Hand-over note after the customer visit

The customer moulds and assembles small domestic appliances. It wants a robot vacuum cleaner that also mops, finds its way by lidar and returns to its own charging dock. It is for flats with hard floors, low carpet and pets. The plan is 50,000 a year.

What they need:
- It passes under furniture 105 mm off the floor and between chair legs 400 mm apart. Bristles may bend.
- It crosses door sills of 15 mm and doesn't drive off stairs.
- Suction is 2,700 Pa. It runs on 14.4 V at 30 W, for two hours on a charge.
- It carries 0.35 kg of dust and water together, with room for at least 0.25 l of each.
- Dust is emptied and water filled without tools and without turning the robot over. Hair must come off the main brush without tools.
- Robot, dock and adapter together weigh at most 4 kg, dry.
- The dock, with its plug in, fits a space 180 mm wide, 180 mm deep and 100 mm high.
- They already buy a 24 V, 1 A adapter with a 5.5 x 2.1 mm barrel plug, and the dock must take it.
- It has to pass IEC 60335-1 and 60335-2-2.

Factory cost should stay near 70 euros, with dock and adapter. They sell against cheap imports and won't move on this.

Their largest press closes at 500 t. They can't wind motors or align optics. Assembly is by hand with electric screwdrivers.

## Design

## What the floor asks

I allow 3.25 kg for the robot and 0.25 kg for dock and adapter. With 0.35 kg of payload the robot weighs 3.6 kg, or 35 N.

- **Sill:** a 70 mm tyre on a 15 mm edge has a lever of √(35² − 20²) = 28.7 mm. If the two wheels carry everything, each needs 17.7 N × 28.7 mm = 0.51 N m.
- **Knock:** at 0.29 m/s the robot carries ½ × 3.6 × 0.29² = 0.15 J.
- **Stairs:** the floor sensor at the nose looks down 35 mm ahead of the caster's contact. Stopping in that distance takes 0.29² / (2 × 0.035) = 1.2 m/s².

## Layout: a scanner under 105 mm and one box behind

| Choice | Taken | Rejected, and why |
|---|---|---|
| Lidar | sunk 18 mm below the top face, total 95 mm | standing on the top face: 79 + 30.5 + 3.5 = 113 mm, too high |
| Dust and water | one cassette, drawn out at the rear | separate bin and tank: two openings and two latches, against the cost aim |
| Wheel motor | on the arm's pivot | at the wheel: a 24.4 mm can that drops 25 mm needs a pocket some 50 mm high |
| Brush to cassette | silicone bellows | rigid duct on a foam face: its end would rub 9 mm up and down |

The body is round, 342 mm across, so it can turn beside a wall. Battery and main board lie ahead of the wheels, and blower, pump and cassette behind. Air inlet, air outlet and water port all lie in the cassette's front wall, so one push connects them.

Water pulls the tail down: 0.25 kg at 111 mm behind the axle is 0.27 N m. Four steel plates in the nose, 0.2 kg at 94 mm, give back 0.18 N m. They load the caster while the tank is low. With a full tank the mop and a small tail roller take over.

## Wheels, brushes and their motors

The optics and motors are bought. Brushed motors in standard frames serve the cost aim better than brushless ones. The trains share gears: one 42/13 wheel serves three gearboxes and one 50/14 wheel all four.

| Drive | Ratio | Motor torque × ratio, before losses | Steady need |
|---|---|---|---|
| Wheel, 4 W at 4,300 rpm | 53.8 | 8.9 mN m → 0.48 N m | 0.20 N m |
| Main roller, 10 W at 7,500 rpm | 5.5 | 12.7 mN m → 0.070 N m | 0.06 N m |
| Side brush, 1.5 W at 6,200 rpm | 38.5 | 2.3 mN m → 0.089 N m | 0.03 N m |

The motor bridge limits each wheel to 0.8 N m, which covers the sill. At that limit the last mesh carries 0.8 / 0.0168 = 48 N. On a 4.6 mm face of module 0.6, with a form factor near 0.35, the acetal pinion sees about 50 MPa. That is for short stalls only. The mating gear is glass-filled PA6.

The axle is 5 mm thick. The tyre's middle lies 6.5 mm from the bearing's, so 17.7 N gives 115 N mm and 9 MPa in bending. At the 0.8 N m limit its 4.6 mm gear seat twists with 42 MPa.

Each wheel arm is 56 mm long and drops 27 degrees, or 25 mm. Its tension spring should pull about 17 N at ride height, still to be tested. On a 28.7 mm lever that presses the tyre down with 9 N.

The main brush floats on two pins 45 mm ahead of the roller. Seven degrees lift the roller 5.5 mm on to carpet. The mop can't lift, so the user must unclip it first; driving and brushing on low carpet have yet to be tested.

## Sills, walls and stairs

The nose's underside rises at 18 degrees, and the bumper's front edge stands at 19 mm, so a 15 mm sill first meets a ramp. The bumper slides 3.5 mm on three pegs. A leaf spring returns it, and two switches sense it. The spring stores little of the 0.15 J, so pegs and slots take a full-speed knock; their strength is not yet proven and needs a test.

Three infrared sensors look down, at the nose and 73 degrees to each side. A fourth follows walls on the right, where the side brush reaches 15 mm past the body's widest line.

## Water and dock

A pump feeds four holes in the mop carrier, 60 mm apart. Its channels branch so that each hole is equally far from the feed. A sprung ball shuts the tank when the cassette comes out.

The dock steers the robot in with three infrared beams. Two sprung strips, 8 mm wide, meet plates 20 mm wide with rounded edges, which keeps full contact up to 5 mm to either side.

## Materials and processes

At 50,000 a year moulds pay for nearly every plastic piece. The largest, the upper shell, covers about 820 cm². At 0.4 t/cm² it needs about 330 t, so it fits the 500 t press in one piece.

| Pieces | Material and process | What this asks of the shape |
|---|---|---|
| Chassis, bottom cover | PC-ABS V0, moulded | 2.2 mm walls and side cores for ports and grilles on the chassis; 1 degree of draft on the cover |
| Shell, top plate, bumper, brush housing | ABS, moulded | 1 degree of draft on upper shell |
| Cassette and lids | PC, moulded | tank lid welded, dust lid on four hooks |
| Gears | acetal, PA6, PA6-GF30, moulded | steel pins held at both ends |
| Motor pinions | sintered steel | straight teeth, 5 mm long |
| Axles, caster stem | steel, cold headed | collars and knurls |
| Bumper spring; dock contacts | 301 and phosphor bronze strip, stamped and formed | constant width, parallel bends |
| Charge plates; ballast | brass; mild steel, stamped | flat blanks, tabs on the brass |
| Gaskets; bellows, flap | foam, die cut; silicone, pressed | flat rings; lips that strip off |

Lidar, blower, pump, motors, battery, filter and switches are bought. So is a self-adhesive V0 sheet of polycarbonate, 0.4 mm thick, which is stuck under the shell's deck before the key board goes in.

## Building and opening it

Wheel arms, brush unit, side gearbox and cassette are built aside. The chassis takes the caster from below and most other units from above, then the main board, lidar and shell. The bumper follows, then the battery and bottom cover from below. Two screw sizes do nearly all the work, and five more fit motors, switches and ballast. The welded lids of tank and duct need an ultrasonic welder, pinions and bearings a hand press: does the customer have both?

Leads run under the deck, with slack at the wheel and brush pivots. Hoses stay at the rear right, away from the main board. The user draws out the cassette, and unlatches the brush guard to lift out the roller. The battery unplugs from below once the cover is off.

## Check against the brief

| Target | Verdict |
|---|---|
| 105 mm high | met as drawn, 95 mm; the larger cells raise it to some 101 mm, to be checked in the new layout |
| 400 mm wide | met, 346 mm over bumper and mop cloth |
| 15 mm sill | not met as drawn: torque is enough, but a plain tyre would need friction of 28.7/20 = 1.4, so tread blocks and momentum must help; the tyres need deeper blocks, sized by test. The side brush's hub hangs low, so the controller takes sills head-on, in the doorways that the lidar's map shows, and the caster lifts the hub over them. The square front edge of the brush's mount, 7.5 mm up, then clears them too: it stands 3 mm ahead of the caster's contact, where the roller's underside is 11 − √(11² − 3²) = 0.4 mm up. On a sill met askew, hub and mount may still catch, so a bevelled mount and a higher hub must be worked out |
| Stairs | forwards to be tested; backwards missed, as no sensor looks down at the rear; two more must do so at the rear corners, through cut-outs in the mop's carrier and cloth, and their places among pump, blower and screw posts have still to be worked out |
| 2,700 Pa | the blower's rating; to be tested at the mouth |
| 14.4 V, 30 W | 14.4 V met; 30 W missed at full suction: blower and roller alone take more than 22 + 10 = 32 W, as the 10 W is what the roller's motor gives at its shaft; the ratings of blower, motors, lidar and pump add up to 44 W, so they can't all run at full rating |
| Two hours | missed at a steady 30 W: 14.4 × 3.2 = 46 Wh lasts 1.5 h; two hours need a mean of 23 W. The pack needs larger cells, size 21700 with 5 Ah: 14.4 × 5 = 72 Wh lasts 2.4 h, but its well must grow some 6 mm each way, and boards, lidar and top must rise as much, or the lidar's screws would reach the cells |
| 0.35 kg; 0.25 l each | met: water 59 cm² × 50 mm = 0.29 l, dust 87 cm² × 34 mm = 0.30 l under the filter |
| Emptying and hair without tools | met: the cassette slides out at the rear, its latch, lid and filler plug open by hand, and two spring latches free the brush guard |
| 4 kg | to be weighed: 3.5 kg by estimate as drawn, and some 3.65 kg with 0.09 kg more in the cells and about 0.06 kg in taller walls and the other changes |
| Dock space | met: 156 wide, 163 deep with the lead's bend, 82 high |
| 24 V adapter | met: the dock's socket is 5.5 x 2.1 mm, and charging takes 16.8 × 0.74 = 12.4 W of the 24 W |
| IEC 60335 | to be tested; plain ABS under the battery or right over the board could feed a fire, so the bottom cover is PC-ABS V0 like the chassis, and a V0 sheet lies between board and shell; the dock's foot and beam mask, still plain ABS against its 24 V contacts and board, must become V0 too |
| 70 euros | not costed; parts and labour must be priced before release; served by brushed motors, shared gears and one cassette; cells, rear sensors and V0 plastic add to it |

I accept four cells to save cost and weight. The roller motor has nothing to spare: three meshes at 95 percent leave 0.060 N m, and bearing drag takes that below the need. Its train must get a higher ratio, set by the brush's measured load. The acetal wheel pinion needs a stall test. Part of the robot's weight rests on the wet cloth, so grip on smooth floors needs a test too.

The model that follows doesn't yet have deeper tread, the side brush's bevelled mount and higher hub, rear sensors, larger cells, the roller's higher ratio and V0 plastic for the dock's foot and beam mask. All of them hold up its release, the sensors and the V0 plastic for safety's sake. May the blower slow down to stay within 30 W, or must it hold 2,700 Pa all the time?

design.py (build123d, millimetres) builds the pieces and their assembly, and ends with product, the parts list, where each made piece names the folder of its shop programs. Its other words: bodies: what moves as one, the first standing still; joins: how the copies of a body hold; joints: a tree, each at 0 in the pose drawn; stops: copies that meet at the end of a range; couples: gears, screws, belts and cables; followers: pushed along until they touch; rolls: how it runs on the floor; springs: their two ends; cables: drawn only; order: each copy with the way it comes from, and how far; show: about six seconds of the product at work; along: threaded on before the wire is fixed; bends: pressed aside as the other moves; limbs: a latch, tab or flap that bends as part of its piece; yearly: how many are made in a year; spec: the ratings, loads, sizes and flows of such a product; drives: what moves each axis; tools: tool points with their payload. Part 1 of 4:

FILE: design.py
"""Lidar robot vacuum with mop, on its charging dock. x is the robot's right, y its nose, z up."""

import math
from collections import namedtuple
from functools import cache

from build123d import *


# Moulding
WALL = 2.2
DRAFT = 1  # on shells
RIB_DRAFT = 0.6  # on ribs, bosses and pockets
STEP_DRAFT = 4  # on the sides of notches and hooks, where the parting line steps and steel shuts on steel
BIG_PILOT, BIG_CLEAR, BIG_BOSS = 2.3, 3.3, 6.2  # for thread-forming screws of 2.9
WIDE_CLEAR = 4  # where they lie far apart
SMALL_PILOT, SMALL_CLEAR, SMALL_BOSS = 1.75, 2.5, 5  # for thread-forming screws of 2.2

# Body
BODY_R = 171
NOSE_R = 151  # the chassis behind the bumper
COVER_Z, FLOOR_Z = 10, 12  # undersides of bottom cover and chassis
FLOOR_TOP = FLOOR_Z + WALL
SPLIT_Z = 56  # seam of chassis and upper shell
DECK_Z, PLATE_Z, TOP_Z = 75, 77, 79
LEAN = (SPLIT_Z - FLOOR_Z) * math.tan(math.radians(DRAFT))
PLATE_R = 161.5
GAP_SLOPE = 0.58  # of the slanted gaps at both sides
BODY_TIP_Y, BUMPER_TIP_Y = -11, -1
CHANNEL_Z, LIP_Z, RIM_UNDER = 75.6, 77.5, 73.3
CATCH_R = 158  # step under the rim that the cassette's latch catches
SHELL_POSTS = [(s * x, y) for s in (1, -1) for x, y in ((76, 118), (76, 61), (152, -30), (111, -115))]
SHELL_SEAT = 72
PLATE_HOOKS = {"+X": [(152, -15), (110, -100)], "-X": [(-152, -15), (-86, -102.5)], "+Y": [(45, 136), (-45, 136)]}  # by the way that their barbs face
HOOK_W, HOOK_T, HOOK_BARB, HOOK_PLAY, PLATE_HOOK_L = 8, 1.2, 0.7, 0.25, 10  # snap hooks of top plate and mop
COVER_SCREWS = [(-63, 44), (62, 57), (152, -8.5), (-152, -8.5), (-114, -96), (139, -76)]
COVER_SEAT = 13.2
LEDGE_SCREWS = [(108.5, -123.5), (-108.5, -123.5)]  # beside the ledges that carry the cassette
COVER_HOOK_R, COVER_HOOK_BEARING, COVER_HOOK_W, COVER_LEDGE = 146.2, 19, 6, 25  # hold the cover's nose up, under the battery
RAMP_R, RAMP_SLOPE, RAMP_END_Y = 140, 18, 10  # the nose's underside rises toward its rim, so that it rides up a sill
FLOOR_RIBS = [([((-76, 15), (-29, 15)), ((-19, 15), (63, 15)), ((73, 15), (95, 15)), ((-44, 15), (-44, 51)), ((0, 15), (0, 51)), ((24, 15), (24, 51)), ((84, 15), (84, 40)),
                ((-22, 93), (-12, 104)), ((22, 93), (12, 104))], 32),
              ([((-47, 86), (-122, 86)), ((-82, 15), (-82, 124.5)), ((-73, 70), (-73, 86)), ((-82, 80), (-63, 80)), ((-93, 86), (-93, 109)), ((-82, 99), (-103, 99))], 21.9)]  # with their heights

# Top trim
TURRET_Y, TURRET_D, HEIGHT = 34, 76, 95
TURRET_POST_R = 34.4
OVAL_W, OVAL_FRONT, OVAL_RISE = 103, 77, 1.2
OVAL_TAB_BEARING, OVAL_TAB = 60, (10, 5.6, 1.3)  # four tabs under the top plate
KEY_R0, KEY_R1, KEY_W, KEY_TRAVEL = 70, 80.5, 19.5, 0.25
KEY_AT = (10, 108.5)
KEY_BOARD, KEY_BOARD_Z, KEY_SCREWS = (-32, 32, 92, 116), 68, [(-26.5, 104), (26.5, 104)]
BOARD_T = 1.6

# Bumper
BUMPER_TRAVEL = 3.5
STRIP_R, STRIP_TOP = 155, 22
STRIP_RAMP = [(STRIP_R + 0.4, 13.3), (169, 19)]  # its underside leads a sill of 19 on to the nose's ramp
STRIP_SCREW_R, STRIP_BEARINGS, STRIP_SEAT = 165.5, (13.5, 38, 65.5, 82), STRIP_TOP - 1.8
KEEPER_BEARINGS, KEEPER_R, KEEPER_Z = (31, 84), 158.5, 18.8  # ribs of the chassis over the strip, which carry the robot when it is lifted by its bumper
BUMPER_PEGS, BUMPER_SWAY = [(0, 143), (111, 93), (-111, 93)], 1  # it rocks about the first peg, and sways at the others
BAND_R, BAND_T, BAND_BEARING, BAND_Z, BAND_CORNER = 169.9, 1, 58.5, (39, 59), 7  # infrared window
LEAF_Y, LEAF_Z, LEAF_W, LEAF_T = 145, 36, 8, 0.4
LEAF_RUN = [(18, 6.1), (55.2, -32), (5, 0)]  # from its middle: a straight, then a bend
LEAF_BEND_R = 3
BUMP_SWITCH_BEARING, BUMP_SWITCH_R = 31, 159.7
SWITCH_PITCH, SWITCH_T, SWITCH_HINGE, SWITCH_SWING = 6.5, 5.8, (-5.4, 5.3, 2.9), 12

# Underside
CLIFF_R, CLIFF_BEARINGS, CLIFF_L, CLIFF_W, CLIFF_SEAT = 153.5, (0, 73, -73), 21.5, 6, 23
WALL_SENSOR_BEARING, WALL_SENSOR_Z = 55.5, 47
SENSOR_BOARD, SENSOR_EYE = (15, 9, 1), (5.5, 15)  # emitter and detector lie so far from its middle, turned so far inward
SENSOR_FACE, PANE_SEAT, PANE_TOP, SENSOR_DIVIDER = -7.5, -6.5, -5.4, 1.6  # below the holder's flange
CHARGE_X, CHARGE_Y, CHARGE_W, CHARGE_L, CHARGE_T = 45.5, 119.5, 20, 17, 0.4
PEDESTAL_W, PEDESTAL_L, PEDESTAL_Z = 27, 22, COVER_Z + CHARGE_T  # the plates are flush with the cover
PEDESTAL_T, CHARGE_TAB = 3.5, 8
CHARGE_RUN = [(CHARGE_W / 2 - 2 * CHARGE_T, 90), (PEDESTAL_T - 2 * CHARGE_T, 90), (2.5, 0)]  # from its middle, with the tab bent over
CASTER_Y, CASTER_WELL, CASTER_ROOF = 125, 45, 30
CASTER_TRAIL, CASTER_D, CASTER_W = 6.5, 22, 17
STEM_D, STEM_FOOT, STEM_HEAD, STEM_GROOVE, STEM_TOP = 4, 22.6, 23.8, 40.2, 42.5
BATTERY, BATTERY_Y, BATTERY_ROOF = (70, 37, 37), 72, 50.5  # four 18650 cells
BATTERY_PLUG, PLUG_CUTOUT = (-41, 61), (5.8, 13.6)  # in the roof of the well, so that the pack unplugs from below
BALLAST_SCREWS, BALLAST_Z, BALLAST_T, BALLAST_PLATES = [(-73, 80), (-93, 99)], 22, 4, 4  # loads the caster; with a full tank the tail roller takes over
BALLAST_OUTLINE = [(-64, 70), (-64, 111), (-88, 115), (-111, 93), (-97, 70)]

# Gears
MODULE, SHIFT, THINNING = 0.6, 0.3, 0.06
PINION, ROLLER_PINION, FIRST, SECOND = 12, 13, (42, 13), (50, 14)
WHEEL_GEAR, SIDE_GEAR, IDLER, ROLLER_GEAR = 56, 40, 48, 20
BOX_WALL, BOX_FLOOR, BOX_SEAM, BOX_ROOF, BOX_TOP = 1.6, 1.8, 7, 11.6, 13.4
GEAR_Z, GEAR_H, GEAR_FACE, END_PLAY = 2.3, 8.8, 3.6, 0.2
PIN_D, PIN_L, PIN_Z = 2, 12, 0.7  # between blind holes
EAR_D, PINION_H = 5.8, 5
PINION_TOPPING = 0.15  # leaves the sintered teeth a land of 0.4
SHAFT_FLAT, PINION_PRESS = 0.5, 0.01  # the flat of the motors' D-cut shafts drives; the pinions go on this tight, with the shaft's tail on an anvil

# The standard motor frames 370, 320 and 385: can, pilot boss, shaft, and two tapped holes
Motor = namedtuple("Motor", "d length pilot shaft screw thread_pitch spacing")
WHEEL_MOTOR, SIDE_MOTOR, ROLLER_MOTOR = Motor(24.4, 30.8, 6.4, 2, 3, 0.5, 17), Motor(24.4, 19, 6.4, 2, 2, 0.4, 17), Motor(27.7, 37.8, 10, 2.3, 2.5, 0.45, 16)


def stations(*pairs):
    """Where the shafts of a train lie along its line, from the motor on."""
    return [sum(MODULE * (a + b) / 2 for a, b in pairs[:k]) for k in range(len(pairs) + 1)]


WHEEL_PAIRS = [(PINION, FIRST[0]), (FIRST[1], SECOND[0]), (SECOND[1], WHEEL_GEAR)]
SIDE_PAIRS = [*WHEEL_PAIRS[:2], (SECOND[1], SIDE_GEAR)]
ROLLER_PAIRS = [(ROLLER_PINION, SECOND[0]), (SECOND[1], IDLER), (IDLER, ROLLER_GEAR)]
WHEEL_AT, SIDE_AT, ROLLER_AT = stations(*WHEEL_PAIRS), stations(*SIDE_PAIRS), stations(*ROLLER_PAIRS)
WHEEL_HULL = [(0, 14.8), (WHEEL_AT[3], 19.6)]
SIDE_HULL = [(0, 14.8), (SIDE_AT[2], 17.6), (SIDE_AT[3], 14.6)]
ROLLER_HULL = [(0, 15.5), (ROLLER_AT[1], 17.6), (ROLLER_AT[2], 17), (ROLLER_AT[3], 8.8)]
WHEEL_EARS = [(x, s * y) for s in (1, -1) for x, y in ((30, 19.9), (54, 21.9))]
SIDE_EARS, SIDE_MOUNTS = [(24, 19.2), (18, -18.7), (42, -19.1)], [(44, 19.3), (30, -20.4), (-3, 17.6)]
ROLLER_EARS, ROLLER_MOUNTS = [(x, s * y) for s in (1, -1) for x, y in ((8.3, 18.9), (42.3, 18.8))], [(69.5, 4.2), (54.5, 14.6)]

# Wheels
TRACK, TYRE_D, TYRE_W, TREAD, BLOCKS, RIM_D = 230, 70, 20, 2, 22, 60
AXLE_Y, AXLE_Z = -2, TYRE_D / 2
ARM_X, ARM_TILT, ARM_DROP = 126, 2, 27
ARM_Y = AXLE_Y + WHEEL_AT[3] * math.cos(math.radians(ARM_TILT))
ARM_Z = AXLE_Z + WHEEL_AT[3] * math.sin(math.radians(ARM_TILT))
SLEEVE_D, SLEEVE_L = 28.6, 26  # round the motor: the arm's pivot
SADDLE, SLEEVE_SEATS = (122.6, 125.7), [(96, 110, SLEEVE_D - 0.1), (110, ARM_X, SLEEVE_D + 0.4)]  # stepped to the sleeve's draft
JOURNAL_D = 4.6  # the gear's seat; with its knurl it still passes the bearing
AXLE_D, AXLE_FOOT, AXLE_COLLAR, AXLE_TOP = 5, -16.1, (-8.3, -7), 13.2  # along the axle, from the arm's inner face
HORN_R, HORN_W, HORN_T = 29.5, 7, 3
WELL, WELL_Z = (100.6, 142.6, -42, 72), 22
WELL_ROOF = ARM_Z - 54 * math.sin(math.radians(ARM_TILT)) + 21.9 * math.cos(math.radians(ARM_TILT)) + EAR_D / 2
WELL_SCREWS = [(108, -47), (134, -47), (112, 77)]
SPRING_X, SPRING_D, SPRING_WIRE, SPRING_HOOK_Y = ARM_X + BOX_SEAM + HORN_T / 2, 7, 0.9, -27
SPRING_Z = ARM_Z + HORN_R * math.cos(math.radians(ARM_DROP / 2))
SPRING_L = 83.5
LIFT_SWITCH = (117, 40.1)

# Main brush
ROLLER_Y, ROLLER_D, BITE = -19, 42, 0.6  # the bristles reach further than the blades
ROLLER_Z = ROLLER_D / 2
ROLLER_X, CORE_L, CORE_D, CORE_BORE, CHEVRON = 4.2, 152.4, 24, 20, 4.5
SLOT_NECK, SLOT_W, SLOT_R, SLOT_PLAY = 2.8, 5, (9.2, 10.6), 0.1  # four T-slots hold blades and bristles
GUARD, GUARD_Z, GUARD_TOP = (-84, 99, -59, 10), 3.5, 9
MOUTH, GUARD_RIBS, LATCH_X, LOOP_X = (-75, 90, -37.5, 1), (-31.5, 46.5), (-34, 49), (-50, 40)
TUNNEL_R, TUNNEL_X = 22.5, -78
TRAIN_SLOPE = 38
FLOAT_Y, FLOAT_Z, FLOAT_LIFT, FLOAT_ARMS = 26, 24, 7, ((-24, 1), (68, -1))
LIP_Y, LIP_Z0, LIP_L, LIP_H, LIP_T = -39.7, 0.3, 161, 6.9, 2
THROAT, THROAT_END = (-48, 22, 30, 44), -48.5  # x and z, and y
BELLOWS_NECK, BELLOWS_FLANGE, BELLOWS_FOLDS, BELLOWS_PITCH = 6, 10, (0.2, 4.4), 5.6  # so far outside the throat's bore

# Side brush
SIDE_X, SIDE_Y, SIDE_R, SIDE_HUB_D, SIDE_Z, SIDE_LINE = 101, 104, 85, 28, 3.7, 30
SIDE_DROOP = 8  # the tufts are set so far downward: free, their tips stand 4.7 below the floor
TUFT_ROOT, FINGER_R, TUFT_KNEE, TUFT_T = 30, 34, 40, 1.4
TUFT_BEND = SIDE_DROOP - math.degrees(math.asin((SIDE_Z - (TUFT_KNEE - TUFT_ROOT) * math.sin(math.radians(SIDE_DROOP)) - TUFT_T / 2) / (SIDE_R - TUFT_KNEE)))  # by the floor
SIDE_CORE_D, SIDE_TAB_ANGLE = 11, 163
SIDE_BULGE, MOUND_R, MOUND_Z = 35, 38, 7.5
CHASSIS_GATE = (SIDE_X - 10, SIDE_Y - 10)

# Air and water
BAY_LEFT, BAY_W, BAY_FRONT, BAY_STEP = -74, 101, -67, -112
BLOWER, BLOWER_R, BLOWER_Z, BLOWER_SEAT = (-108, -77), 31, (37.4, 54.9), 44
BLOWER_SCREWS = [(-91, -46), (-83, -103), (-142.5, -79)]
NOZZLE = (-140, -64, -46)  # its end, and its two sides
DUCT_Z, DUCT_TOP, DUCT_SCREWS = 57, 73, [(-95, -37), (-121.5, -109)]
OUTLET = (-54, 10, 60.2, 67.3)
BIN_Z, BIN_TOP, BIN_WALL, LID_T, BIN_FRONT, PARTITION_X = 12.05, 70.5, 2.4, 1.8, -68.6, 26
GRIP_W, GRIP_Y, GRIP_Z = 28, -138, 54.9
SEAL_T, SEAL_GAP = 3, 2.1  # foam, and what it is squeezed to
THROAT_GAP = SEAL_GAP + 0.7  # with the bellows' flange
FLAP_T, FLAP_ROOT, FLAP_SWING, FLAP_STUDS = 0.6, 44.8, 70, [(x, 46.7) for x in (-40, -13, 14)]
LID_HOOKS, LID_LEDGE = {"-Y": [(-64, -67.8), (20, -67.8)], "+X": [(13.45, -149)], "-X": [(-13.45, -149)]}, 59.5
FILTER, FILTER_Z = (-64, 16, -121, BIN_FRONT - BIN_WALL - 0.2), (49, 59)
FILLER, FILLER_D = (64, -112), 16
SPIGOT, DIP_Y = (70, 48), -101  # x and z
BALL_D, SEAT_R, SEAT_Z, VALVE_LIFT = 5, 1.7, -3.6, 1.8  # heights count out of the tank, from its outer face
VALVE_SPRING_D, VALVE_WIRE, VALVE_SPRING_L = 4.5, 0.3, 5
PUMP, PUMP_SCREWS, PUMP_SEAT, PUMP_PORTS = (119, -94), [(132.5, -88), (108.5, -103)], 30, (115, 123)
DRIP, CHECK_VALVE = (123, -68), (92.5, -49)
SPEAKER = (145.5, -54)

# Mop
MOP_HOOKS, MOP_LEDGE, MOP_PEGS = {"+X": [(111, -79)], "-X": [(-111, -79)]}, 17.5, [(138, -90), (-134, -68)]
HOLE_PITCH, CHANNEL_W, CHANNEL_PITCH = 60, 3, 4.3  # four holes wet the cloth
CARRIER_Z, CARRIER_R = 4.8, 167
SOLE_Z = 2.9  # the carrier's sole squeezes the cloth by a quarter or more, so that the floor bears on it before the wheel arms reach their stops
TAIL_Y, TAIL_Z, TAIL_D, TAIL_W = -166, 3.7, 6, 7
CLOTH_W, CLOTH_FRONT, CLOTH_R, CLOTH_NOTCH, CLOTH_T = 300, -61, 175, -161, 4
TAPES, TAPE = [(-74, -101), (0, -127), (74, -101)], (50, 25)

# Electronics
MAIN_Z = 57.5
MAIN_OUTLINE = [(-66, 72), (66, 72), (66, 116), (48, 134), (-48, 134), (-66, 116)]
MAIN_SCREWS = [(s * x, y) for s in (1, -1) for x, y in ((30, 85), (52, 103))]
FIRE_SHEET_T = 0.4
LIDAR_SEAT, LIDAR_SCREWS = 61, [(s * x, y) for s in (1, -1) for x, y in ((30, 60), (33, 16))]
BIN_MAGNET = (90, 48)  # x and z
SOCKETS = {  # at the main board's edge: the mouth, and the bearing that it faces
    "keys": (-36, 134, 0), "dock receiver": (-19, 134, 0), "front cliff": (14, 134, 0), "charge": (32, 134, 0),
    "right bumper": (52.5, 129.5, 45), "wall sensor": (60, 122, 45), "left bumper": (-52.5, 129.5, -45),
    **{f"{side} {name}": (s * 66, y, s * 90) for side, s in (("right", 1), ("left", -1)) for name, y in (("wheel", 88.5), ("lift", 99.5), ("cliff", 108.5))},
    "speaker": (61.5, 72, 180), "pump": (53.5, 72, 180), "cassette": (44.5, 72, 180), "side brush": (35.5, 72, 180),
    "lidar": (-16, 72, 180), "battery": (-39.5, 72, 180), "roller": (-50.7, 72, 180), "blower": (-60.5, 72, 180)}
BATTERY_PEG = (SOCKETS["battery"][0], SOCKETS["battery"][1] + 4.6)  # of its socket
KEY_SOCKET, DOCK_WIRES, RADIO, ANTENNA = (0, 116, 0), [(28, 16), (-28, 16)], (22, 106), (105.8, 52)
HOSE_D, HOSE_BORE, HOSE_BEND_R = 5, 3.6, 10

# Dock
DOCK_AT, DOCK_TURN = (9, 204), -1.5
DOCK_L, DOCK_W, DOCK_H, DOCK_CAP_T = 155, 52, 82, 2.5
PEG_D, PEG_L = 4, 2.9  # of its cap
FOOT_Z, FOOT_TOP, TONGUE = 1, 5.5, (68, -104)
DOCK_SCREWS, DOCK_PADS = [(-62, 0), (62, 0)], [(s * x, y) for s in (1, -1) for x, y in ((48, 14), (56, -92))]
DOCK_BOARD, DOCK_BOARD_Z, DOCK_BOARD_SCREWS, JACK_AT = (-32, 32, -23.5, 23), 12, [(-24, 0), (24, 0)], (13, 9.3)
BEAM_Y, BEAM_PITCH, BEAM_SLIT = -6, 6, 2.4  # three emitters; the slit narrows the middle beam to 8 degrees
MASK_FRONT, MASK_H, MASK_T, MASK_EAR = -23.4, 18, 1.3, 1.8
CONTACT_W, CONTACT_T, CONTACT_BEND_R, CONTACT_START = 8, 0.4, 4, 6
CONTACT_SEAT = FOOT_TOP + 2.5  # a boss, which gives its screw room; a joggle leads the strip down to the foot
CONTACT_RUN = [(11, -30), (2.75, 30), (46.4, 9), (26, -49), (11.5, 0)]  # as the robot presses it down
CONTACT_PRELOAD = 5  # degrees by which it rises when the robot has left: its crest to 12.4, under the nose's ramp, while its end stays in the slot
CONTACT_SLOT = (-99, -89)


# Sketches and features

def polar(r, bearing):
    """A point r from the centre, so many degrees to the right of the nose."""
    return r * math.sin(math.radians(bearing)), r * math.cos(math.radians(bearing))


def facing(r, bearing, z=0):
    """The place of that point, with its y pointing outward."""
    return Location((*polar(r, bearing), z), (0, 0, -bearing))


def poly(points, r=0):
    with BuildSketch() as s:
        area = sum(a[0] * b[1] - a[1] * b[0] for a, b in zip(points, [*points[1:], points[0]]))
        Polygon(*(points if area > 0 else points[::-1]), align=None)
        if r:
            fillet(s.vertices(), r)
    return s.sketch


def rect(x0, x1, y0, y1, r=0):
    return poly([(x0, y0), (x1, y0), (x1, y1), (x0, y1)], r)


def tile(at, w, h, r=0):
    return rect(at[0] - w / 2, at[0] + w / 2, at[1] - h / 2, at[1] + h / 2, r)


def discs(points, d):
    with BuildSketch() as s:
        with Locations(*points):
            Circle(d / 2)
    return s.sketch


def disc(d, at=(0, 0)):
    return discs([at], d)


def slot(a, b, w):
    with BuildSketch() as s:
        with Locations(((a[0] + b[0]) / 2, (a[1] + b[1]) / 2)):
            SlotCenterToCenter(math.dist(a, b), w, rotation=math.degrees(math.atan2(b[1] - a[1], b[0] - a[0])))
    return s.sketch


def merged(sketches):
    first, *rest = sketches
    return first + rest if rest else first


def both(sketch):
    """With its mirror image on the left side."""
    return sketch + [-face for face in sketch.rotate(Axis.Y, 180).faces()]


def figure(*steps):
    """A closed outline through points; a step of two points is an arc through the first to the second, a list is a spline."""
    edges, at = [], steps[0]
    for step in (*steps[1:], steps[0]):
        if isinstance(step, list):
            edges.append(Edge.make_spline([at, *step]))
            at = step[-1]
        elif isinstance(step[0], tuple):
            edges.append(Edge.make_three_point_arc(at, *step))
            at = step[1]
        elif step != at:
            edges.append(Edge.make_line(at, step))
            at = step
    face = Face(Wire(edges))
    return Sketch([face if face.normal_at().Z > 0 else -face])


def hull(circles, inset=0):
    """A belt round circles (x, radius) that lie on the x axis."""
    circles = [(x, r - inset) for x, r in circles]
    on = lambda c, a: (c[0] + c[1] * math.cos(a), c[1] * math.sin(a))
    turns = [math.acos((a[1] - b[1]) / (b[0] - a[0])) for a, b in zip(circles, circles[1:])]
    steps = [on(circles[0], -turns[0])]
    for k in range(1, len(circles) - 1):
        steps += [on(circles[k], -turns[k - 1]), (on(circles[k], -(turns[k - 1] + turns[k]) / 2), on(circles[k], -turns[k]))]
    steps += [on(circles[-1], -turns[-1]), (on(circles[-1], 0), on(circles[-1], turns[-1]))]
    for k in range(len(circles) - 2, 0, -1):
        steps += [on(circles[k], turns[k]), (on(circles[k], (turns[k - 1] + turns[k]) / 2), on(circles[k], turns[k - 1]))]
    return figure(*steps, on(circles[0], turns[0]), (on(circles[0], math.pi), steps[0]))


def side_view(x=0):
    """Sketches on it are drawn in y and z; heights count along x."""
    return Plane.YZ.offset(x)


REAR_VIEW = Plane.XZ  # sketches on it are drawn in x and z; heights count toward the rear


def prism(sketch, z0, z1, draft=RIB_DRAFT, on=Plane.XY):
    """The sketch at height z0, narrowing by its draft on the way to z1."""
    solids, way = [], Vector(0, 0, z1 - z0)
    for face in sketch.faces():
        solid = Solid.extrude(face.moved(Pos(0, 0, z0)), way)
        if draft:
            sides = [f for f in solid.faces() if abs(f.normal_at().Z) < 0.5]
            solid = solid.draft(sides, Plane((0, 0, z0), z_dir=way), draft)
        solids.append(solid.moved(on.location))
    return solids


def pad(sketch, z0, z1, draft=RIB_DRAFT, on=Plane.XY):
    add(prism(sketch, z0, z1, draft, on))


def pocket(sketch, z0, z1, draft=RIB_DRAFT, on=Plane.XY):
    add(prism(sketch, z0, z1, draft, on), mode=Mode.SUBTRACT)


def trim(sketch, z0, z1, draft=RIB_DRAFT, on=Plane.XY):
    add(prism(sketch, z0, z1, draft, on), mode=Mode.INTERSECT)


def bore(points, d, z0, z1, on=Plane.XY):
    pocket(discs(points, d), z0, z1, 0, on)


def cored(points, d, mouth, end):
    """Holes that narrow by their draft, and have the size d halfway."""
    pocket(discs(points, d + abs(end - mouth) * math.tan(math.radians(RIB_DRAFT))), mouth, end)


def inside_corners(part):
    """The edges where two faces meet in a sharp inside corner."""
    first, found = {}, []
    for face in part.faces():
        for edge in face.edges():
            normal = face.normal_at(edge @ 0.5)
            if edge in first and normal.cross(first[edge]).dot(edge % 0.5) < -0.5:
                found.append(edge)
            first[edge] = normal
    return found


def cove(builder, r, where=lambda middle: True):
    """Rounds the sharp inside corners that a moulding has so far, or those whose middle lies in a certain place."""
    fillet([edge for edge in inside_corners(builder.part) if where(edge @ 0.5)], r)


def level(*heights):
    return lambda middle: any(abs(middle.Z - z) < 0.01 for z in heights)


def rooted(walls, floor, r):
    """Walls that are to stand on a floor, with their roots rounded."""
    with BuildPart() as standing:
        pad(tile((0, 0), 3 * BODY_R, 3 * BODY_R), floor, floor - 3, 0)
        add(walls)
        cove(standing, r, level(floor))
        split(bisect_by=Plane.XY.offset(floor))
    return standing.part


def hung(walls, roof, r):
    """The same under a roof."""
    return rooted([wall.mirror(Plane.XY) for wall in walls], -roof, r).mirror(Plane.XY)


def hook_places(hooks):
    """Each hook's place, with its y pointing the way that its barb faces."""
    return [Location((*p, 0), (0, 0, {"+X": -90, "-X": 90, "+Y": 0, "-Y": 180}[way])) for way, points in hooks.items() for p in points]


def hook_edge(root, ledge, tip=0.35):
    """A snap hook from the side, round from its root behind: back, lead-in, barb, and a return ramp of 45 degrees that lets go under a pull."""
    way, face, barb = math.copysign(1, ledge - root), HOOK_T / 2, HOOK_T / 2 + HOOK_PLAY + HOOK_BARB
    past = [(0.15 - face, 3.1), (tip, 3.1), (barb, 1.1), (barb, HOOK_BARB + HOOK_PLAY - 0.2), (face + 0.1, -0.1)]
    return [(-face, root), *[(y, ledge + way * z) for y, z in past], (face, root)]


def hook(edge, w=HOOK_W):
    return prism(poly(edge), -w / 2, w / 2, 0, side_view())[0]


def tapered_hook(root, ledge, w):
    """An upright hook, w wide at its root, along whose sides the mould shuts off."""
    return overlap([hook(hook_edge(root, ledge), w + 1)], prism(tile((0, 0), w, 20), root, ledge + 4, STEP_DRAFT))[0]


def hook_slot(grow=0, w=HOOK_W):
    """The hole that a hook passes, with room for it to bend."""
    return rect(-w / 2 - HOOK_PLAY - grow, w / 2 + HOOK_PLAY + grow, -HOOK_T / 2 - 1.5 - grow, HOOK_T / 2 + HOOK_PLAY + grow)


def switch_mount(screw, peg, seat):
    """A boss under one hole of a microswitch, and a peg in the other."""
    pad(discs(screw, 4.6), seat - 1, seat - 5.2)
    cored(screw, 1.6, seat, seat - 5.2)
    pad(discs(peg, 1.95), seat - 1, seat + 3, 0)


def ring(profile, at=(0, 0), seam=180):
    """A profile in radius and height, turned about the upright through a point."""
    face = profile.faces()[0].moved(Plane.XZ.location)
    return Solid.revolve(face, 360, Axis.Z).moved(Location((*at, 0), (0, 0, seam)))


def overlap(solids, others):
    return [s for a in solids for b in others for s in (a & b).solids()]


def posts(points, top, foot=FLOOR_TOP - 1, draft=RIB_DRAFT, pilot=BIG_PILOT, deep=8.5):
    """Screw posts on the chassis floor; tall ones are cored from beneath."""
    pad(discs(points, BIG_BOSS), top, foot, -draft)
    cored(points, pilot, top, top - deep)
    if top - foot > 14:
        pocket(discs(points, 3.6), top - deep - 1.5, foot - 3, -draft)


def strip(run, t, radius):
    """The edge view of a bent strip, from the origin along x, its thickness on the left: (straight, bend) after one another."""
    at, way, right, left = Vector(0, 0), 0, [], []
    across = lambda a: Vector(0, 1).rotate(Axis.Z, a)
    flat = lambda v: (v.X, v.Y)
    for length, bend in run:
        at += Vector(length, 0).rotate(Axis.Z, way)
        right.append(flat(at))
        start = flat(at + across(way) * t)
        if bend:
            reach = radius + t if bend > 0 else -radius
            centre = at + across(way) * reach
            on = lambda share, lift: flat(centre - across(way + bend * share) * (reach - lift))
            right.append((on(0.5, 0), on(1, 0)))
            left += [(on(0.5, t), start), on(1, t)]
            at, way = Vector(on(1, 0)), way + bend
        else:
            left.append(start)
    return figure((0, 0), *right, *left[::-1], (0, t))


def teeth(count, shift, topping=0):
    """Involute spur teeth, 20 degrees, with one tooth on the x axis."""
    pitch, alpha = MODULE * count / 2, math.radians(20)
    base, tip, root = pitch * math.cos(alpha), pitch + MODULE * (1 + shift) - topping, pitch - MODULE * (1.25 - shift)
    involute = lambda a: math.tan(a) - a
    thick = MODULE * (math.pi / 2 + 2 * shift * math.tan(alpha)) - THINNING
    half = lambda r: thick / (2 * pitch) + involute(alpha) - involute(math.acos(min(base / r, 1)))
    low = max(base, root) if base - root > 0.15 else root
    steps = []
    for k in range(count):
        on = lambda r, side: (r * math.cos(a := 2 * math.pi * k / count + side * half(r)), r * math.sin(a))
        middle = (low + tip) / 2
        steps += [on(root, -1), on(low, -1), (on(middle, -1), on(tip, -1)), on(tip, 1), (on(middle, 1), on(low, 1)), on(root, 1)]
    return figure(*steps)


# Body

STRIP_SCREWS = [polar(STRIP_SCREW_R, s * b) for s in (1, -1) for b in STRIP_BEARINGS]
SIDE_BOX = Location((SIDE_X, SIDE_Y, FLOOR_TOP), (0, 0, SIDE_LINE)) * Pos(-SIDE_AT[3], 0)
SIDE_SCREWS = [tuple((SIDE_BOX * Pos(*p)).position)[:2] for p in SIDE_MOUNTS]
SIDE_SEAT = FLOOR_TOP + BOX_SEAM - 2
CHARGE_AT = [(CHARGE_X, CHARGE_Y), (-CHARGE_X, CHARGE_Y)]
PIVOT_SCREWS = [(x + way * 8.2, FLOAT_Y + 8.5) for x, way in FLOAT_ARMS]
PIVOT_TOP = FLOAT_Z + 1.55
BUMP_SWITCHES = [facing(BUMP_SWITCH_R, s * BUMP_SWITCH_BEARING, SPLIT_Z) for s in (1, -1)]
BUMP_SCREWS, BUMP_PEGS = ([tuple((at * Pos(s * SWITCH_PITCH / 2, 0)).position)[:2] for at in BUMP_SWITCHES] for s in (-1, 1))
BIN_FACE = Pos(0, BIN_FRONT, BIN_TOP) * Rot(-RIB_DRAFT, 0, 0) * Pos(0, 0, -BIN_TOP) * REAR_VIEW.location  # the cassette's front, which leans by its draft
BELLOWS_SEAT = BIN_FACE * Pos(0, 0.15, -THROAT_GAP)
COVER_HOOKS = [facing(COVER_HOOK_R, s * COVER_HOOK_BEARING) for s in (1, -1)]
KEEPERS = [facing(0, s * b) for s in (1, -1) for b in KEEPER_BEARINGS]


def beside_gaps(tip_y, far):
    """All that lies ahead of the two slanted gaps, or behind them."""
    edge = lambda x: tip_y + (BODY_R - x) * GAP_SLOPE
    return poly([(185, edge(185)), (135, edge(135)), (-135, edge(135)), (-185, edge(185)), (-185, far), (185, far)])


def plan(nose_r, tail_r, inset=0):
    """The body from above: small behind the bumper, full size behind the gaps."""
    return disc(2 * (nose_r - inset)) + (disc(2 * (tail_r - inset)) & beside_gaps(BODY_TIP_Y - 1.16 * inset, -185))


def bay(grow):
    """The cassette's bay; it is narrower at the front left, where the blower lies."""
    left, wide, front, step = BAY_LEFT - grow, BAY_W + grow, BAY_FRONT + grow, BAY_STEP + grow
    return poly([(left, front), (wide, front), (wide, -190), (-wide, -190), (-wide, step), (left, step)], 3)


def nose_ramp(z):
    """What lies under the ramp that rises from the level z toward the nose's rim. It runs out toward the wheels, and round the side brush."""
    rise = lambda start, slope, run: [(start - 1 / math.tan(math.radians(slope)), z - 1), (start + run, z + run * math.tan(math.radians(slope)))]
    cone = ring(poly([*rise(RAMP_R, RAMP_SLOPE, 25), (RAMP_R + 25, z - 1)]), seam=270)
    ahead = prism(poly([*rise(RAMP_END_Y, RAMP_SLOPE, 160), (RAMP_END_Y + 160, z - 1)]), -170, 170, 0, side_view())
    blend = ring(poly([(0, z - 2), (MOUND_R - 5, z - 2), (MOUND_R + 16, z + 10), (0, z + 10)]), (SIDE_X, SIDE_Y), 225)
    return [s for part in overlap([cone], ahead) for s in (part - blend).solids()]


def round_throat(grow):
    x0, x1, z0, z1 = THROAT
    return rect(x0 - grow, x1 + grow, z0 - grow, z1 + grow, 3 + grow)


def cliff_spots(length, width, r, shift=0):
    return merged([facing(CLIFF_R, b) * tile((0, shift), length, width, r) for b in CLIFF_BEARINGS])


def cliff_window(grow=0):
    return slot(((CLIFF_W - CLIFF_L) / 2, 0), ((CLIFF_L - CLIFF_W) / 2, 0), CLIFF_W + 2 * grow)


def cliff_windows(grow=0):
    return merged([facing(CLIFF_R, b) * cliff_window(grow) for b in CLIFF_BEARINGS])


def wheel_openings(front, rear):
    return both(poly([(102.9, front), (140.3, front), (140.3, rear), (127, rear), (127, -39.7), (102.9, -39.7)], 2.5))


def brush_opening():
    return rect(GUARD[0] - 1, GUARD[1] + 1, GUARD[2] - 2.5, GUARD[3] + 1.2, 5)


def chassis_sides():
    """What the side cores form: the bellows' window and seat and the water inlet in the bay, exhaust and speaker grilles."""
    louvres = merged([tile((y, z), 12.5, 2.4, 1) for y in (-64.5, -50.5) for z in (34, 38.4, 42.8, 47.2, 51.6)])
    outside = [ring(rect(167.2, 190, 20, 60))]
    seat = prism(round_throat(BELLOWS_FLANGE + 0.5), 3.2, 0, 3, Plane(BELLOWS_SEAT))
    return {"-Y": seat + prism(round_throat(BELLOWS_NECK + 0.05), 69.1, 62.5, DRAFT, REAR_VIEW) + prism(disc(5, SPIGOT), 69.1, 62.5, 0, REAR_VIEW),
            "+X": overlap(prism(louvres, 173, 145, RIB_DRAFT, side_view()), outside),
            "-X": overlap(prism(louvres, -173, -145, RIB_DRAFT, side_view()), outside)}


def make_chassis(sides=True):
    foot = FLOOR_TOP - 1
    tub = lambda inset: plan(NOSE_R, BODY_R - LEAN, inset) + disc(SIDE_BULGE - 2 * inset, (SIDE_X, SIDE_Y)) - bay(LEAN + inset)
    with BuildPart() as chassis:
        pad(tub(0) + cliff_spots(28, 13, 2.5, -1.6), FLOOR_Z, SPLIT_Z, -DRAFT)
        pocket(tub(WALL), FLOOR_TOP, SPLIT_Z + 1, -DRAFT)
        add(overlap(nose_ramp(FLOOR_TOP), prism(disc(2 * NOSE_R - WALL), FLOOR_Z, CLIFF_SEAT, 0)))
        cove(chassis, WALL / 2, lambda middle: middle.Y < 1)
        cove(chassis, WALL / 2, lambda middle: FLOOR_TOP + 2.5 < middle.Z < CLIFF_SEAT or math.dist((middle.X, middle.Y), (SIDE_X, SIDE_Y)) < SIDE_BULGE / 2 + 1)
        # The nose: seats of the cliff sensors, leaf spring, bumper switches, wall sensor and dock receiver
        pad(rect(-14, 14, 148.3, 150.2) + cliff_spots(26, 4, 1, -2.9), foot, CLIFF_SEAT)
        pad(rect(-14.5, 14.5, 148.2, 150.3) + rect(-1.2, 1.2, LEAF_Y + 0.15, 149), foot, SPLIT_Z)
        pocket(rect(-24, 24, 150.4, 165), CLIFF_SEAT, SPLIT_Z + 1, -RIB_DRAFT)
        pocket(both(rect(126, 168, 27, 75)), CLIFF_SEAT, SPLIT_Z + 1, -STEP_DRAFT)
        pocket(both(rect(125.5, 140.3, 27, 75.5)), 19.5, SPLIT_Z + 1, -STEP_DRAFT)  # room for the wheel arms
        pocket(both(rect(16, 44, 136, 160)), LEAF_Z, SPLIT_Z + 1, -STEP_DRAFT)
        pocket(rect(-6, 6, 144, 160), 48, SPLIT_Z + 1, -RIB_DRAFT)
        pocket(facing(NOSE_R, WALL_SENSOR_BEARING) * tile((0, 0), CLIFF_W, 12), WALL_SENSOR_Z - CLIFF_L / 2, SPLIT_Z + 1, -STEP_DRAFT)
        pad(facing(NOSE_R, WALL_SENSOR_BEARING) * both(rect(CLIFF_W / 2 + 0.25, CLIFF_W / 2 + 1.9, -3.4, -0.8)), SPLIT_Z, foot, -RIB_DRAFT)  # guide the sensor
        pad(merged([place * rect(-0.7, 0.7, NOSE_R - 0.4, KEEPER_R) for place in KEEPERS]), KEEPER_Z, SPLIT_Z, -RIB_DRAFT)
        cove(chassis, 0.5, level((KEEPER_Z + SPLIT_Z) / 2))
        pad(merged([facing(156.6, s * BUMP_SWITCH_BEARING) * tile((0, 0), 14, 12, 2) for s in (1, -1)]), SPLIT_Z, SPLIT_Z - 2)
        switch_mount(BUMP_SCREWS, BUMP_PEGS, SPLIT_Z)
        # Wells of caster and battery
        add(rooted(prism(disc(CASTER_WELL + 4, (0, CASTER_Y)) + rect(-11.5, 11.5, 140, 149.8), foot, CASTER_ROOF + 2, DRAFT), FLOOR_TOP, 1))
        pad(disc(11, (0, CASTER_Y)), CASTER_ROOF + 1, STEM_GROOVE - 0.5)
        pad(both(rect(8, 10.2, LEAF_Y - 4.5, LEAF_Y + 0.08)), CASTER_ROOF + 1, LEAF_Z + LEAF_W)
        pocket(disc(CASTER_WELL, (0, CASTER_Y)), FLOOR_Z - 1, CASTER_ROOF, DRAFT)
        cove(chassis, 1, level(CASTER_ROOF))
        bore([(0, CASTER_Y)], 7, CASTER_ROOF - 1, STEM_GROOVE - 2.2)
        bore([(0, CASTER_Y)], STEM_D + 0.6, CASTER_ROOF, STEM_GROOVE)
        well = lambda grow: rect(-45 - grow, 35.6 + grow, BATTERY_Y - 19.2 - grow, BATTERY_Y + 19.2 + grow, 1 + grow)
        pad(well(2), foot, BATTERY_ROOF + 2)
        pocket(well(0), FLOOR_Z - 1, BATTERY_ROOF)
        cove(chassis, 0.8, lambda middle: abs(middle.X) < 50 and abs(middle.Y - BATTERY_Y) < 22)
        pad(merged([tile((-36.5, BATTERY_Y + s * 17), 1.4, 5) for s in (1, -1)]), FLOOR_Z, BATTERY_ROOF + 1, -RIB_DRAFT)  # end stops of the pack
        pocket(tile(BATTERY_PLUG, *PLUG_CUTOUT), BATTERY_ROOF + 3, BATTERY_ROOF - 1)
        # Wheel wells: a kerb for the housing, and saddles for the arm
        x0, x1, y0, y1 = WELL
        kerbs = rooted(prism(both(rect(x0, x1, y0, 26, 3) + rect(x0, x0 + 2, 20, y1 - 3)), foot, WELL_Z), FLOOR_TOP, 0.5)
        add(kerbs.cut(*prism(both(rect(x0 + 2, x1 - 2, y0 + 2, y1, 1.5)), foot, WELL_Z + 1, -RIB_DRAFT)))
        pad(both(merged([rect(a, b, ARM_Y - 10.5, ARM_Y + 10.5) for a, b in (SADDLE, (x0 - 2.6, x0 + 1))])), foot, ARM_Z - 11.5)
        for a, b, d in SLEEVE_SEATS:
            for s in (1, -1):
                bore([(ARM_Y, ARM_Z)], d, s * a, s * b, side_view())
        # Bearings of the floating brush
        pad(merged([tile((x, FLOAT_Y), 11.8, 9, 1) + tile((x, FLOAT_Y + 5), 4, 3) for x, y in PIVOT_SCREWS]), foot, PIVOT_TOP)
        pocket(merged([tile((x, FLOAT_Y), 7.6, 4.8, 1) for x, y in PIVOT_SCREWS]), FLOOR_Z - 1, FLOAT_Z - 3.6)
        pocket(merged([tile((x, FLOAT_Y), 14, 3.15) for x, y in PIVOT_SCREWS]), FLOAT_Z - 1.55, PIVOT_TOP + 1, 0)
        posts(PIVOT_SCREWS, PIVOT_TOP)
        # Ribs and posts
        for ribs, top in FLOOR_RIBS:
            add(rooted(prism(merged([slot(a, b, 1.3) for a, b in ribs]), top, foot, -RIB_DRAFT), FLOOR_TOP, 0.5))
        posts([(s * x, y) for s in (1, -1) for x, y in WELL_SCREWS] + BALLAST_SCREWS, WELL_Z)
        posts(SHELL_POSTS, SHELL_SEAT, draft=DRAFT)
        posts([p for p in MAIN_SCREWS if p[1] > 95], MAIN_Z, pilot=SMALL_PILOT, deep=6)
        posts([p for p in LIDAR_SCREWS if p[1] < 50], LIDAR_SEAT)
        for at, top in ((BLOWER_SCREWS[2], BLOWER_SEAT - 0.5), (DUCT_SCREWS[1], SPLIT_Z - 1)):  # ties to the wall
            pad(facing(0, math.degrees(math.atan2(*at))) * rect(-1.4, 1.4, math.hypot(*at) + 2, BODY_R - 1.8), top, foot, -RIB_DRAFT)
        posts(BLOWER_SCREWS, BLOWER_SEAT)
        posts(DUCT_SCREWS, DUCT_Z)
        posts(PUMP_SCREWS, PUMP_SEAT)
        pad(discs([p for p in MAIN_SCREWS if p[1] < 95], SMALL_BOSS), BATTERY_ROOF + 1, MAIN_Z)
        cored([p for p in MAIN_SCREWS if p[1] < 95], SMALL_PILOT, MAIN_Z, BATTERY_ROOF + 1.6)
        posts([p for p in LIDAR_SCREWS if p[1] > 50], LIDAR_SEAT, BATTERY_ROOF + 1)
        pad(discs(SIDE_SCREWS, SMALL_BOSS), foot, SIDE_SEAT)
        bore(SIDE_SCREWS, SMALL_PILOT, SIDE_SEAT, FLOOR_Z + 1.5)
        pad(discs(COVER_SCREWS, 14), foot, COVER_SEAT + 3.8)
        pad(discs(COVER_SCREWS, BIG_BOSS), COVER_SEAT + 3, COVER_SEAT + 12)
        pocket(discs(COVER_SCREWS, 11.4), FLOOR_Z - 1, COVER_SEAT + 1.8)
        cored(COVER_SCREWS, BIG_PILOT, COVER_SEAT, COVER_SEAT + 10.5)
        pad(discs(LEDGE_SCREWS, 10.6), foot, FLOOR_Z + 3.8)
        pad(discs(LEDGE_SCREWS, SMALL_BOSS), FLOOR_Z + 3, FLOOR_Z + 9)
        pocket(discs(LEDGE_SCREWS, 8), FLOOR_Z - 1, FLOOR_Z + 1.8)
        bore(LEDGE_SCREWS, SMALL_PILOT, FLOOR_Z, FLOOR_Z + 7.5)
        # Ribs that hold the Hall switch in its place
        pad(merged([tile((BIN_MAGNET[0] + s * 5.9, BAY_FRONT + 3.1), 1.2, 3.2) for s in (1, -1)]), BIN_MAGNET[1] + 4, foot, -RIB_DRAFT)
        pad(tile((BIN_MAGNET[0], BAY_FRONT + 3.1), 1.2, 3.2), BIN_MAGNET[1] - 4.05, foot, -RIB_DRAFT)
        # Speaker cradle and water nipple
        pad(tile((SPEAKER[0] + 2.5, SPEAKER[1]), 8.2, 25.4, 1), foot, 19)
        pocket(tile((SPEAKER[0] + 2.5, SPEAKER[1]), 5, 22), FLOOR_TOP, 20, -RIB_DRAFT)
        pad(disc(4, DRIP), foot, 22)
        pocket(disc(2, DRIP), FLOOR_Z - 1, 23, 0)
        # Openings in the floor
        pocket(wheel_openings(47, -22.5) + brush_opening() + rect(-93, -80, -33, 13, 2), FLOOR_Z - 1, FLOOR_TOP + 0.5)
        pocket(both(rect(127, 140.2, 14, 55.5, 1)), FLOOR_Z - 1, 20)
        pocket(cliff_windows() + disc(11.2, (SIDE_X, SIDE_Y)), FLOOR_Z - 1, CLIFF_SEAT + 1, 0)
        # Collars for the hooks of cover and mop
        pad(merged([place * rect(-4.9, 4.9, -3.7, 3.6) for place in COVER_HOOKS]), foot, COVER_LEDGE)
        pocket(merged([place * hook_slot(w=COVER_HOOK_W) for place in COVER_HOOKS]), COVER_LEDGE, FLOOR_Z - 1, -RIB_DRAFT)
        pad(merged([place * hook_slot(1.6) for place in hook_places(MOP_HOOKS)]), foot, MOP_LEDGE)
        pocket(merged([place * hook_slot() for place in hook_places(MOP_HOOKS)]), MOP_LEDGE, FLOOR_Z - 1, -RIB_DRAFT)
        add(nose_ramp(FLOOR_Z), mode=Mode.SUBTRACT)
        pad(disc(7, CHASSIS_GATE), FLOOR_Z + 1, PEDESTAL_Z, 3)  # the gate's pad, inside the cover's mound
        # Pedestals of the charge plates
        add([s.cut(*nose_ramp(COVER_Z)) for s in prism(merged([tile(at, PEDESTAL_W, PEDESTAL_L, 2.5) for at in CHARGE_AT]), FLOOR_TOP - 0.5, PEDESTAL_Z)])
        pocket(merged([tile(at, PEDESTAL_W - 3.6, PEDESTAL_L - 3.6, 1) for at in CHARGE_AT]), FLOOR_TOP + 1, PEDESTAL_Z + PEDESTAL_T)
        pocket(merged([tile((x + s * (CHARGE_W / 2 - 0.1), y), 1.6, CHARGE_TAB + 0.6) for x, y in CHARGE_AT for s in (1, -1)]), PEDESTAL_Z - 1, FLOOR_TOP, 0)
        if sides:
            add(sum(chassis_sides().values(), []), mode=Mode.SUBTRACT)
    return chassis.part


def make_bottom_cover():
    at = (SIDE_X, SIDE_Y)
    outline = plan(NOSE_R, BODY_R - 2.2) + disc(SIDE_BULGE, at) + cliff_spots(28, 13, 2.5, -1.6)
    mound = lambda lift: ring(figure((0, MOUND_Z + lift), (20, MOUND_Z + lift), ((24, MOUND_Z + 0.3 + lift), (28, MOUND_Z + 1.1 + lift)), (MOUND_R, COVER_Z + 0.4 + lift), (MOUND_R, COVER_Z + 1 + lift), (0, COVER_Z + 1 + lift)), at)
    with BuildPart() as cover:
        pad(rect(-180, 180, -180, 180), COVER_Z, FLOOR_Z, 0)
        add(mound(0))
        add(overlap([mound(2)], prism(plan(NOSE_R, BODY_R, 2.4) + disc(SIDE_BULGE - 4.8, at), 0, 20, -DRAFT)), mode=Mode.SUBTRACT)
        add(nose_ramp(FLOOR_Z))
        add(nose_ramp(COVER_Z), mode=Mode.SUBTRACT)
        trim(outline, 19, MOUND_Z - 1, DRAFT)
        pocket(rect(BAY_LEFT + 12, BAY_W - 12, -190, BAY_FRONT - 9, 6), COVER_Z - 1, FLOOR_Z + 1)
        pad(rect(BAY_LEFT - 0.55, BAY_LEFT + 0.9, BAY_STEP + 4, BAY_FRONT - 5) + rect(BAY_W - 0.9, BAY_W + 0.55, -130, BAY_FRONT - 5), FLOOR_Z - 0.5, FLOOR_Z + 3)  # the cassette's rails
        # Screw recesses
        pad(discs(COVER_SCREWS, 10), FLOOR_Z - 0.5, COVER_SEAT + 1.8)
        add([ring(poly([(0, COVER_Z - 1), (4.8, COVER_Z - 1), (3.2, COVER_SEAT), (0, COVER_SEAT)]), p) for p in COVER_SCREWS], mode=Mode.SUBTRACT)
        bore(COVER_SCREWS, WIDE_CLEAR, COVER_Z, COVER_SEAT + 2)
        pad(discs(LEDGE_SCREWS, 7.4), FLOOR_Z - 0.5, FLOOR_Z + 1.8)
        pocket(discs(LEDGE_SCREWS, 5), COVER_Z - 1, FLOOR_Z + 0.1, 3)
        bore(LEDGE_SCREWS, SMALL_CLEAR + 0.5, COVER_Z, FLOOR_Z + 2)
        # Fields for the two labels, and the shallow field round the charge plates
        pocket(tile((-1, 74), 98, 48, 3) + tile((4, 40), 58, 18, 1), COVER_Z - 1, COVER_Z + 0.3, 10)
        pocket(both(poly([(27, 106.5), (61, 106.5), (64, 126), (50, 138), (27, 138)], 4)), COVER_Z - 1, COVER_Z + 0.5, 10)
        openings = [wheel_openings(44, -19.5), both(rect(131.5, 140.3, 30, 47.6, 1.5)), brush_opening(), disc(CASTER_WELL + 1.6, (0, CASTER_Y)), disc(14, at), cliff_windows(0.15), disc(4, DRIP)]
        openings += [tile(p, PEDESTAL_W + 0.8, PEDESTAL_L + 0.8, 3) for p in CHARGE_AT]
        openings += [place * hook_slot(1.2) for place in hook_places(MOP_HOOKS)] + [disc(4.3, MOP_PEGS[1]), Pos(*MOP_PEGS[0]) * slot((-0.6, 0), (0.6, 0), 4.3)]
        pocket(merged(openings), 19, MOUND_Z - 1, -RIB_DRAFT)
        # Two tapered hooks at the nose; the notches let the steel through that forms their barbs
        add([place * tapered_hook(FLOOR_Z + 1, COVER_LEDGE, COVER_HOOK_W) for place in COVER_HOOKS])
        pocket(merged([place * rect(-3.7, 3.7, HOOK_T / 2 + 0.05, 8) for place in COVER_HOOKS]), COVER_LEDGE - 0.3, COVER_Z, -RIB_DRAFT)
    return cover.part


def rim_top(inner, outer):
    """The channel and the raised lip round the top plate, from the inside out."""
    return [(inner, CHANNEL_Z), (164.6, CHANNEL_Z), [(166.2, CHANNEL_Z + 0.4), (167.5, LIP_Z - 0.55), (168.9, LIP_Z), (170.1, LIP_Z - 0.6), (outer, CHANNEL_Z)]]

def bumper_tab(x, y, grow=0, sweep=0):
    """A tab, or the room that it sweeps."""
    out, w = 160 / math.hypot(x, y), 15 + 2 * grow + (2 * BUMPER_SWAY if sweep and x else 0)
    return merged([slot((x, y + 1 - back), (x * out, y * out - back), w) for back in {0, sweep}])


def oval_tabs(grow=0):
    w, length, _ = OVAL_TAB
    ends = [(OVAL_FRONT, OVAL_TAB_BEARING), (TURRET_Y + 0.5, 180 - OVAL_TAB_BEARING)]
    return merged([Pos(0, y) * facing(OVAL_W / 2 + 1.2, s * b) * tile((0, 0), w + 2 * grow, length + 2 * grow, 1 + grow) for y, b in ends for s in (1, -1)])


def key_outline(grow=0):
    """Both buttons: a band concentric with the turret."""
    band = disc(2 * (KEY_R1 + grow), (0, TURRET_Y)) - disc(2 * (KEY_R0 - grow), (0, TURRET_Y))
    return band & rect(-KEY_W - grow, KEY_W + grow, 80, 130)


TURRET_POSTS = [(x, TURRET_Y + y) for x, y in (polar(TURRET_POST_R, 45 + 90 * k) for k in range(4))]


def make_upper_shell():
    with BuildPart() as shell:
        pad(plan(NOSE_R + LEAN, BODY_R), SPLIT_Z, LIP_Z + 1, DRAFT)
        add(ring(figure((0, PLATE_Z), (160.4, PLATE_Z), *rim_top(161.2, BODY_R - (CHANNEL_Z - SPLIT_Z) * math.tan(math.radians(DRAFT))), (174, LIP_Z - 3), (174, 81), (0, 81))), mode=Mode.SUBTRACT)
        pocket(plan(NOSE_R + LEAN, BODY_R, WALL), SPLIT_Z - 1, RIM_UNDER, DRAFT)
        cove(shell, 0.5, lambda middle: middle.Y < 2)
        pocket(plan(NOSE_R - 1, CATCH_R + 3, 3), RIM_UNDER - 1, DECK_Z, DRAFT)
        pocket(rect(-180, 180, 26, 180), SPLIT_Z - 1, RIM_UNDER - 1.9, STEP_DRAFT)
        # Upper walls of the cassette's bay
        walls = (bay(2) - bay(0) - rect(BAY_LEFT - 6, PARTITION_X + 1, BAY_FRONT - 4, 0)) & disc(2 * BODY_R - 3.6)
        add(hung(prism(walls, SPLIT_Z, DECK_Z + 0.3, -RIB_DRAFT), DECK_Z, 1))
        pocket(rect(-BAY_W + 0.4, BAY_W - 0.4, -190, -125), RIM_UNDER, SPLIT_Z - 1, -3)  # the bay's mouth, where the parting line steps
        pad(rect(-8, 8, -44.5, -42.7), DECK_Z + 1, 67)  # backs the inlet duct
        # Screw wells, collars for the top plate's hooks, and windows for the oval's tabs
        pad(discs(SHELL_POSTS, 10), DECK_Z + 0.3, SHELL_SEAT - 2)
        pocket(discs(SHELL_POSTS, BIG_BOSS + 1), SHELL_SEAT - 3, SHELL_SEAT)
        pocket(discs(SHELL_POSTS, 6.4), PLATE_Z + 1, SHELL_SEAT + 2)
        bore(SHELL_POSTS, WIDE_CLEAR, SHELL_SEAT - 1, PLATE_Z)
        pad(merged([place * hook_slot(1.6) for place in hook_places(PLATE_HOOKS)]), DECK_Z + 1, PLATE_Z - PLATE_HOOK_L)
        pocket(merged([place * hook_slot() for place in hook_places(PLATE_HOOKS)]), PLATE_Z - PLATE_HOOK_L, PLATE_Z + 1, -RIB_DRAFT)
        pocket(oval_tabs(0.15), PLATE_Z + 1, DECK_Z - 1)
        # Ledges and pegs that guide the bumper
        add(overlap(prism(merged([bumper_tab(x, y, 2.4, BUMPER_TRAVEL) for x, y in BUMPER_PEGS]), DECK_Z + 1, RIM_UNDER - 1.9), prism(disc(2 * NOSE_R - 1), DECK_Z + 1, 70)))
        pocket(merged([bumper_tab(x, y, 0.6, BUMPER_TRAVEL) for x, y in BUMPER_PEGS]), PLATE_Z + 1, RIM_UNDER + 0.1)
        pad(discs(BUMPER_PEGS, 5), RIM_UNDER - 0.5, PLATE_Z - 0.05, 0)
        pocket(discs(BUMPER_PEGS, 2.2), 70, PLATE_Z - 1.5)
        # Lidar, turret cap and key board
        pocket(disc(62, (0, TURRET_Y)) + key_outline(2.2), PLATE_Z + 1, DECK_Z - 1)
        bore(TURRET_POSTS, BIG_CLEAR, DECK_Z - 1, PLATE_Z + 1)
        pad(discs(KEY_SCREWS, SMALL_BOSS), DECK_Z + 1, KEY_BOARD_Z + BOARD_T)
        bore(KEY_SCREWS, SMALL_PILOT, KEY_BOARD_Z, DECK_Z + 0.6)
    return shell.part


def oval(grow=0):
    return slot((0, TURRET_Y + 0.5), (0, OVAL_FRONT), OVAL_W + 2 * grow)


PLATE_HOOK = hook_edge(PLATE_Z, PLATE_Z - PLATE_HOOK_L)


def top_plate_sides():
    """The side cores that form the hooks' barbs; they draw out under the rim."""
    ramp = PLATE_HOOK[4:]
    reach = lambda way, point: PLATE_R + 3 - abs(point["XY".index(way[1])])
    core = lambda far: hook([*ramp, (far, PLATE_Z), (far, ramp[0][1] - far / 50)], HOOK_W + 2)
    return {way: [place * core(reach(way, p)) for place, p in zip(hook_places({way: points}), points)] for way, points in PLATE_HOOKS.items()}


def make_top_plate(sides=True):
    with BuildPart() as plate:
        add(ring(figure((0, PLATE_Z), (PLATE_R, PLATE_Z), [(PLATE_R - 0.2, TOP_Z - 1.1), (PLATE_R - 0.9, TOP_Z - 0.3), (PLATE_R - 1.8, TOP_Z)], (0, TOP_Z)), seam=90))
        pocket(oval(0.2), TOP_Z + 1, PLATE_Z - 1)
        edge = PLATE_HOOK if sides else [*PLATE_HOOK[:4], (PLATE_HOOK[3][0], PLATE_Z)]
        add([place * hook(edge) for place in hook_places(PLATE_HOOKS)])
    return plate.part


def make_oval_panel():
    top = TOP_Z + OVAL_RISE
    with BuildPart() as panel:
        pad(oval(), PLATE_Z, top, DRAFT)
        fillet(panel.faces().sort_by(Axis.Z)[-1].edges(), 1.1)
        pocket(oval(-2), PLATE_Z - 1, top - 2)
        pocket(disc(TURRET_D + 1, (0, TURRET_Y)) + key_outline(0.5), top + 1, PLATE_Z - 1)
        pad(oval_tabs(), PLATE_Z, PLATE_Z - OVAL_TAB[2])
    return panel.part


def make_turret_cap():
    r, eave = TURRET_D / 2, HEIGHT - 5.5
    with BuildPart() as cap:
        add(ring(figure((0, HEIGHT), (r - 2.6, HEIGHT), ((r - 1, HEIGHT - 0.7), (r - 0.1, HEIGHT - 2.4)), (r, eave), (r - 2, eave), (r - 2.1, HEIGHT - 2.8), (r - 3, HEIGHT - 2), (0, HEIGHT - 2)), (0, TURRET_Y)))
        pad(discs(TURRET_POSTS, BIG_BOSS), HEIGHT - 1.8, PLATE_Z)
        pocket(discs(TURRET_POSTS, BIG_PILOT + 0.1), PLATE_Z, PLATE_Z + 13)
    return cap.part


def make_power_button():
    under, top, switch = TOP_Z + OVAL_RISE - 2, TOP_Z + OVAL_RISE + 0.3, KEY_BOARD_Z + BOARD_T + 4.3
    with BuildPart() as button:
        pad(key_outline(1.8) & rect(0.15, 40, 0, 200), under - 1.65, under - 0.4)
        pad(key_outline() & rect(0.25, 40, 0, 200), under - 0.8, top, 2)
        pocket(key_outline(-1.3) & rect(1.5, 40, 0, 200), under - 2, top - 1.5)
        pad(disc(3, KEY_AT), top - 1, switch)
    return button.part


def make_home_button():
    with BuildPart() as button:
        add(make_power_button())
        mirror(about=Plane.YZ, mode=Mode.REPLACE)
    return button.part


def bumper_r(z):
    return BODY_R + 0.25 - 0.65 * (z - STRIP_TOP) / (CHANNEL_Z - STRIP_TOP)


def bumper_sides():
    """The window's rebate, with openings for the dock receiver and the wall sensor."""
    x, half = polar(BODY_R - 1, WALL_SENSOR_BEARING)[0], polar(BAND_R + BAND_T, BAND_BEARING)[0] + 0.2
    rebate = overlap(prism(rect(-half, half, BAND_Z[0] - 0.15, BAND_Z[1] + 0.15, 3.5), -60, -175, 0, REAR_VIEW), [ring(rect(BAND_R, 260, 30, 70), seam=270)])
    return {"+Y": rebate + prism(rect(-20, 20, 43, 56, 3), -175, -165, DRAFT, REAR_VIEW) + prism(rect(x - 4.5, x + 2.5, 41, 55, 2), -175, -86, RIB_DRAFT, REAR_VIEW)}
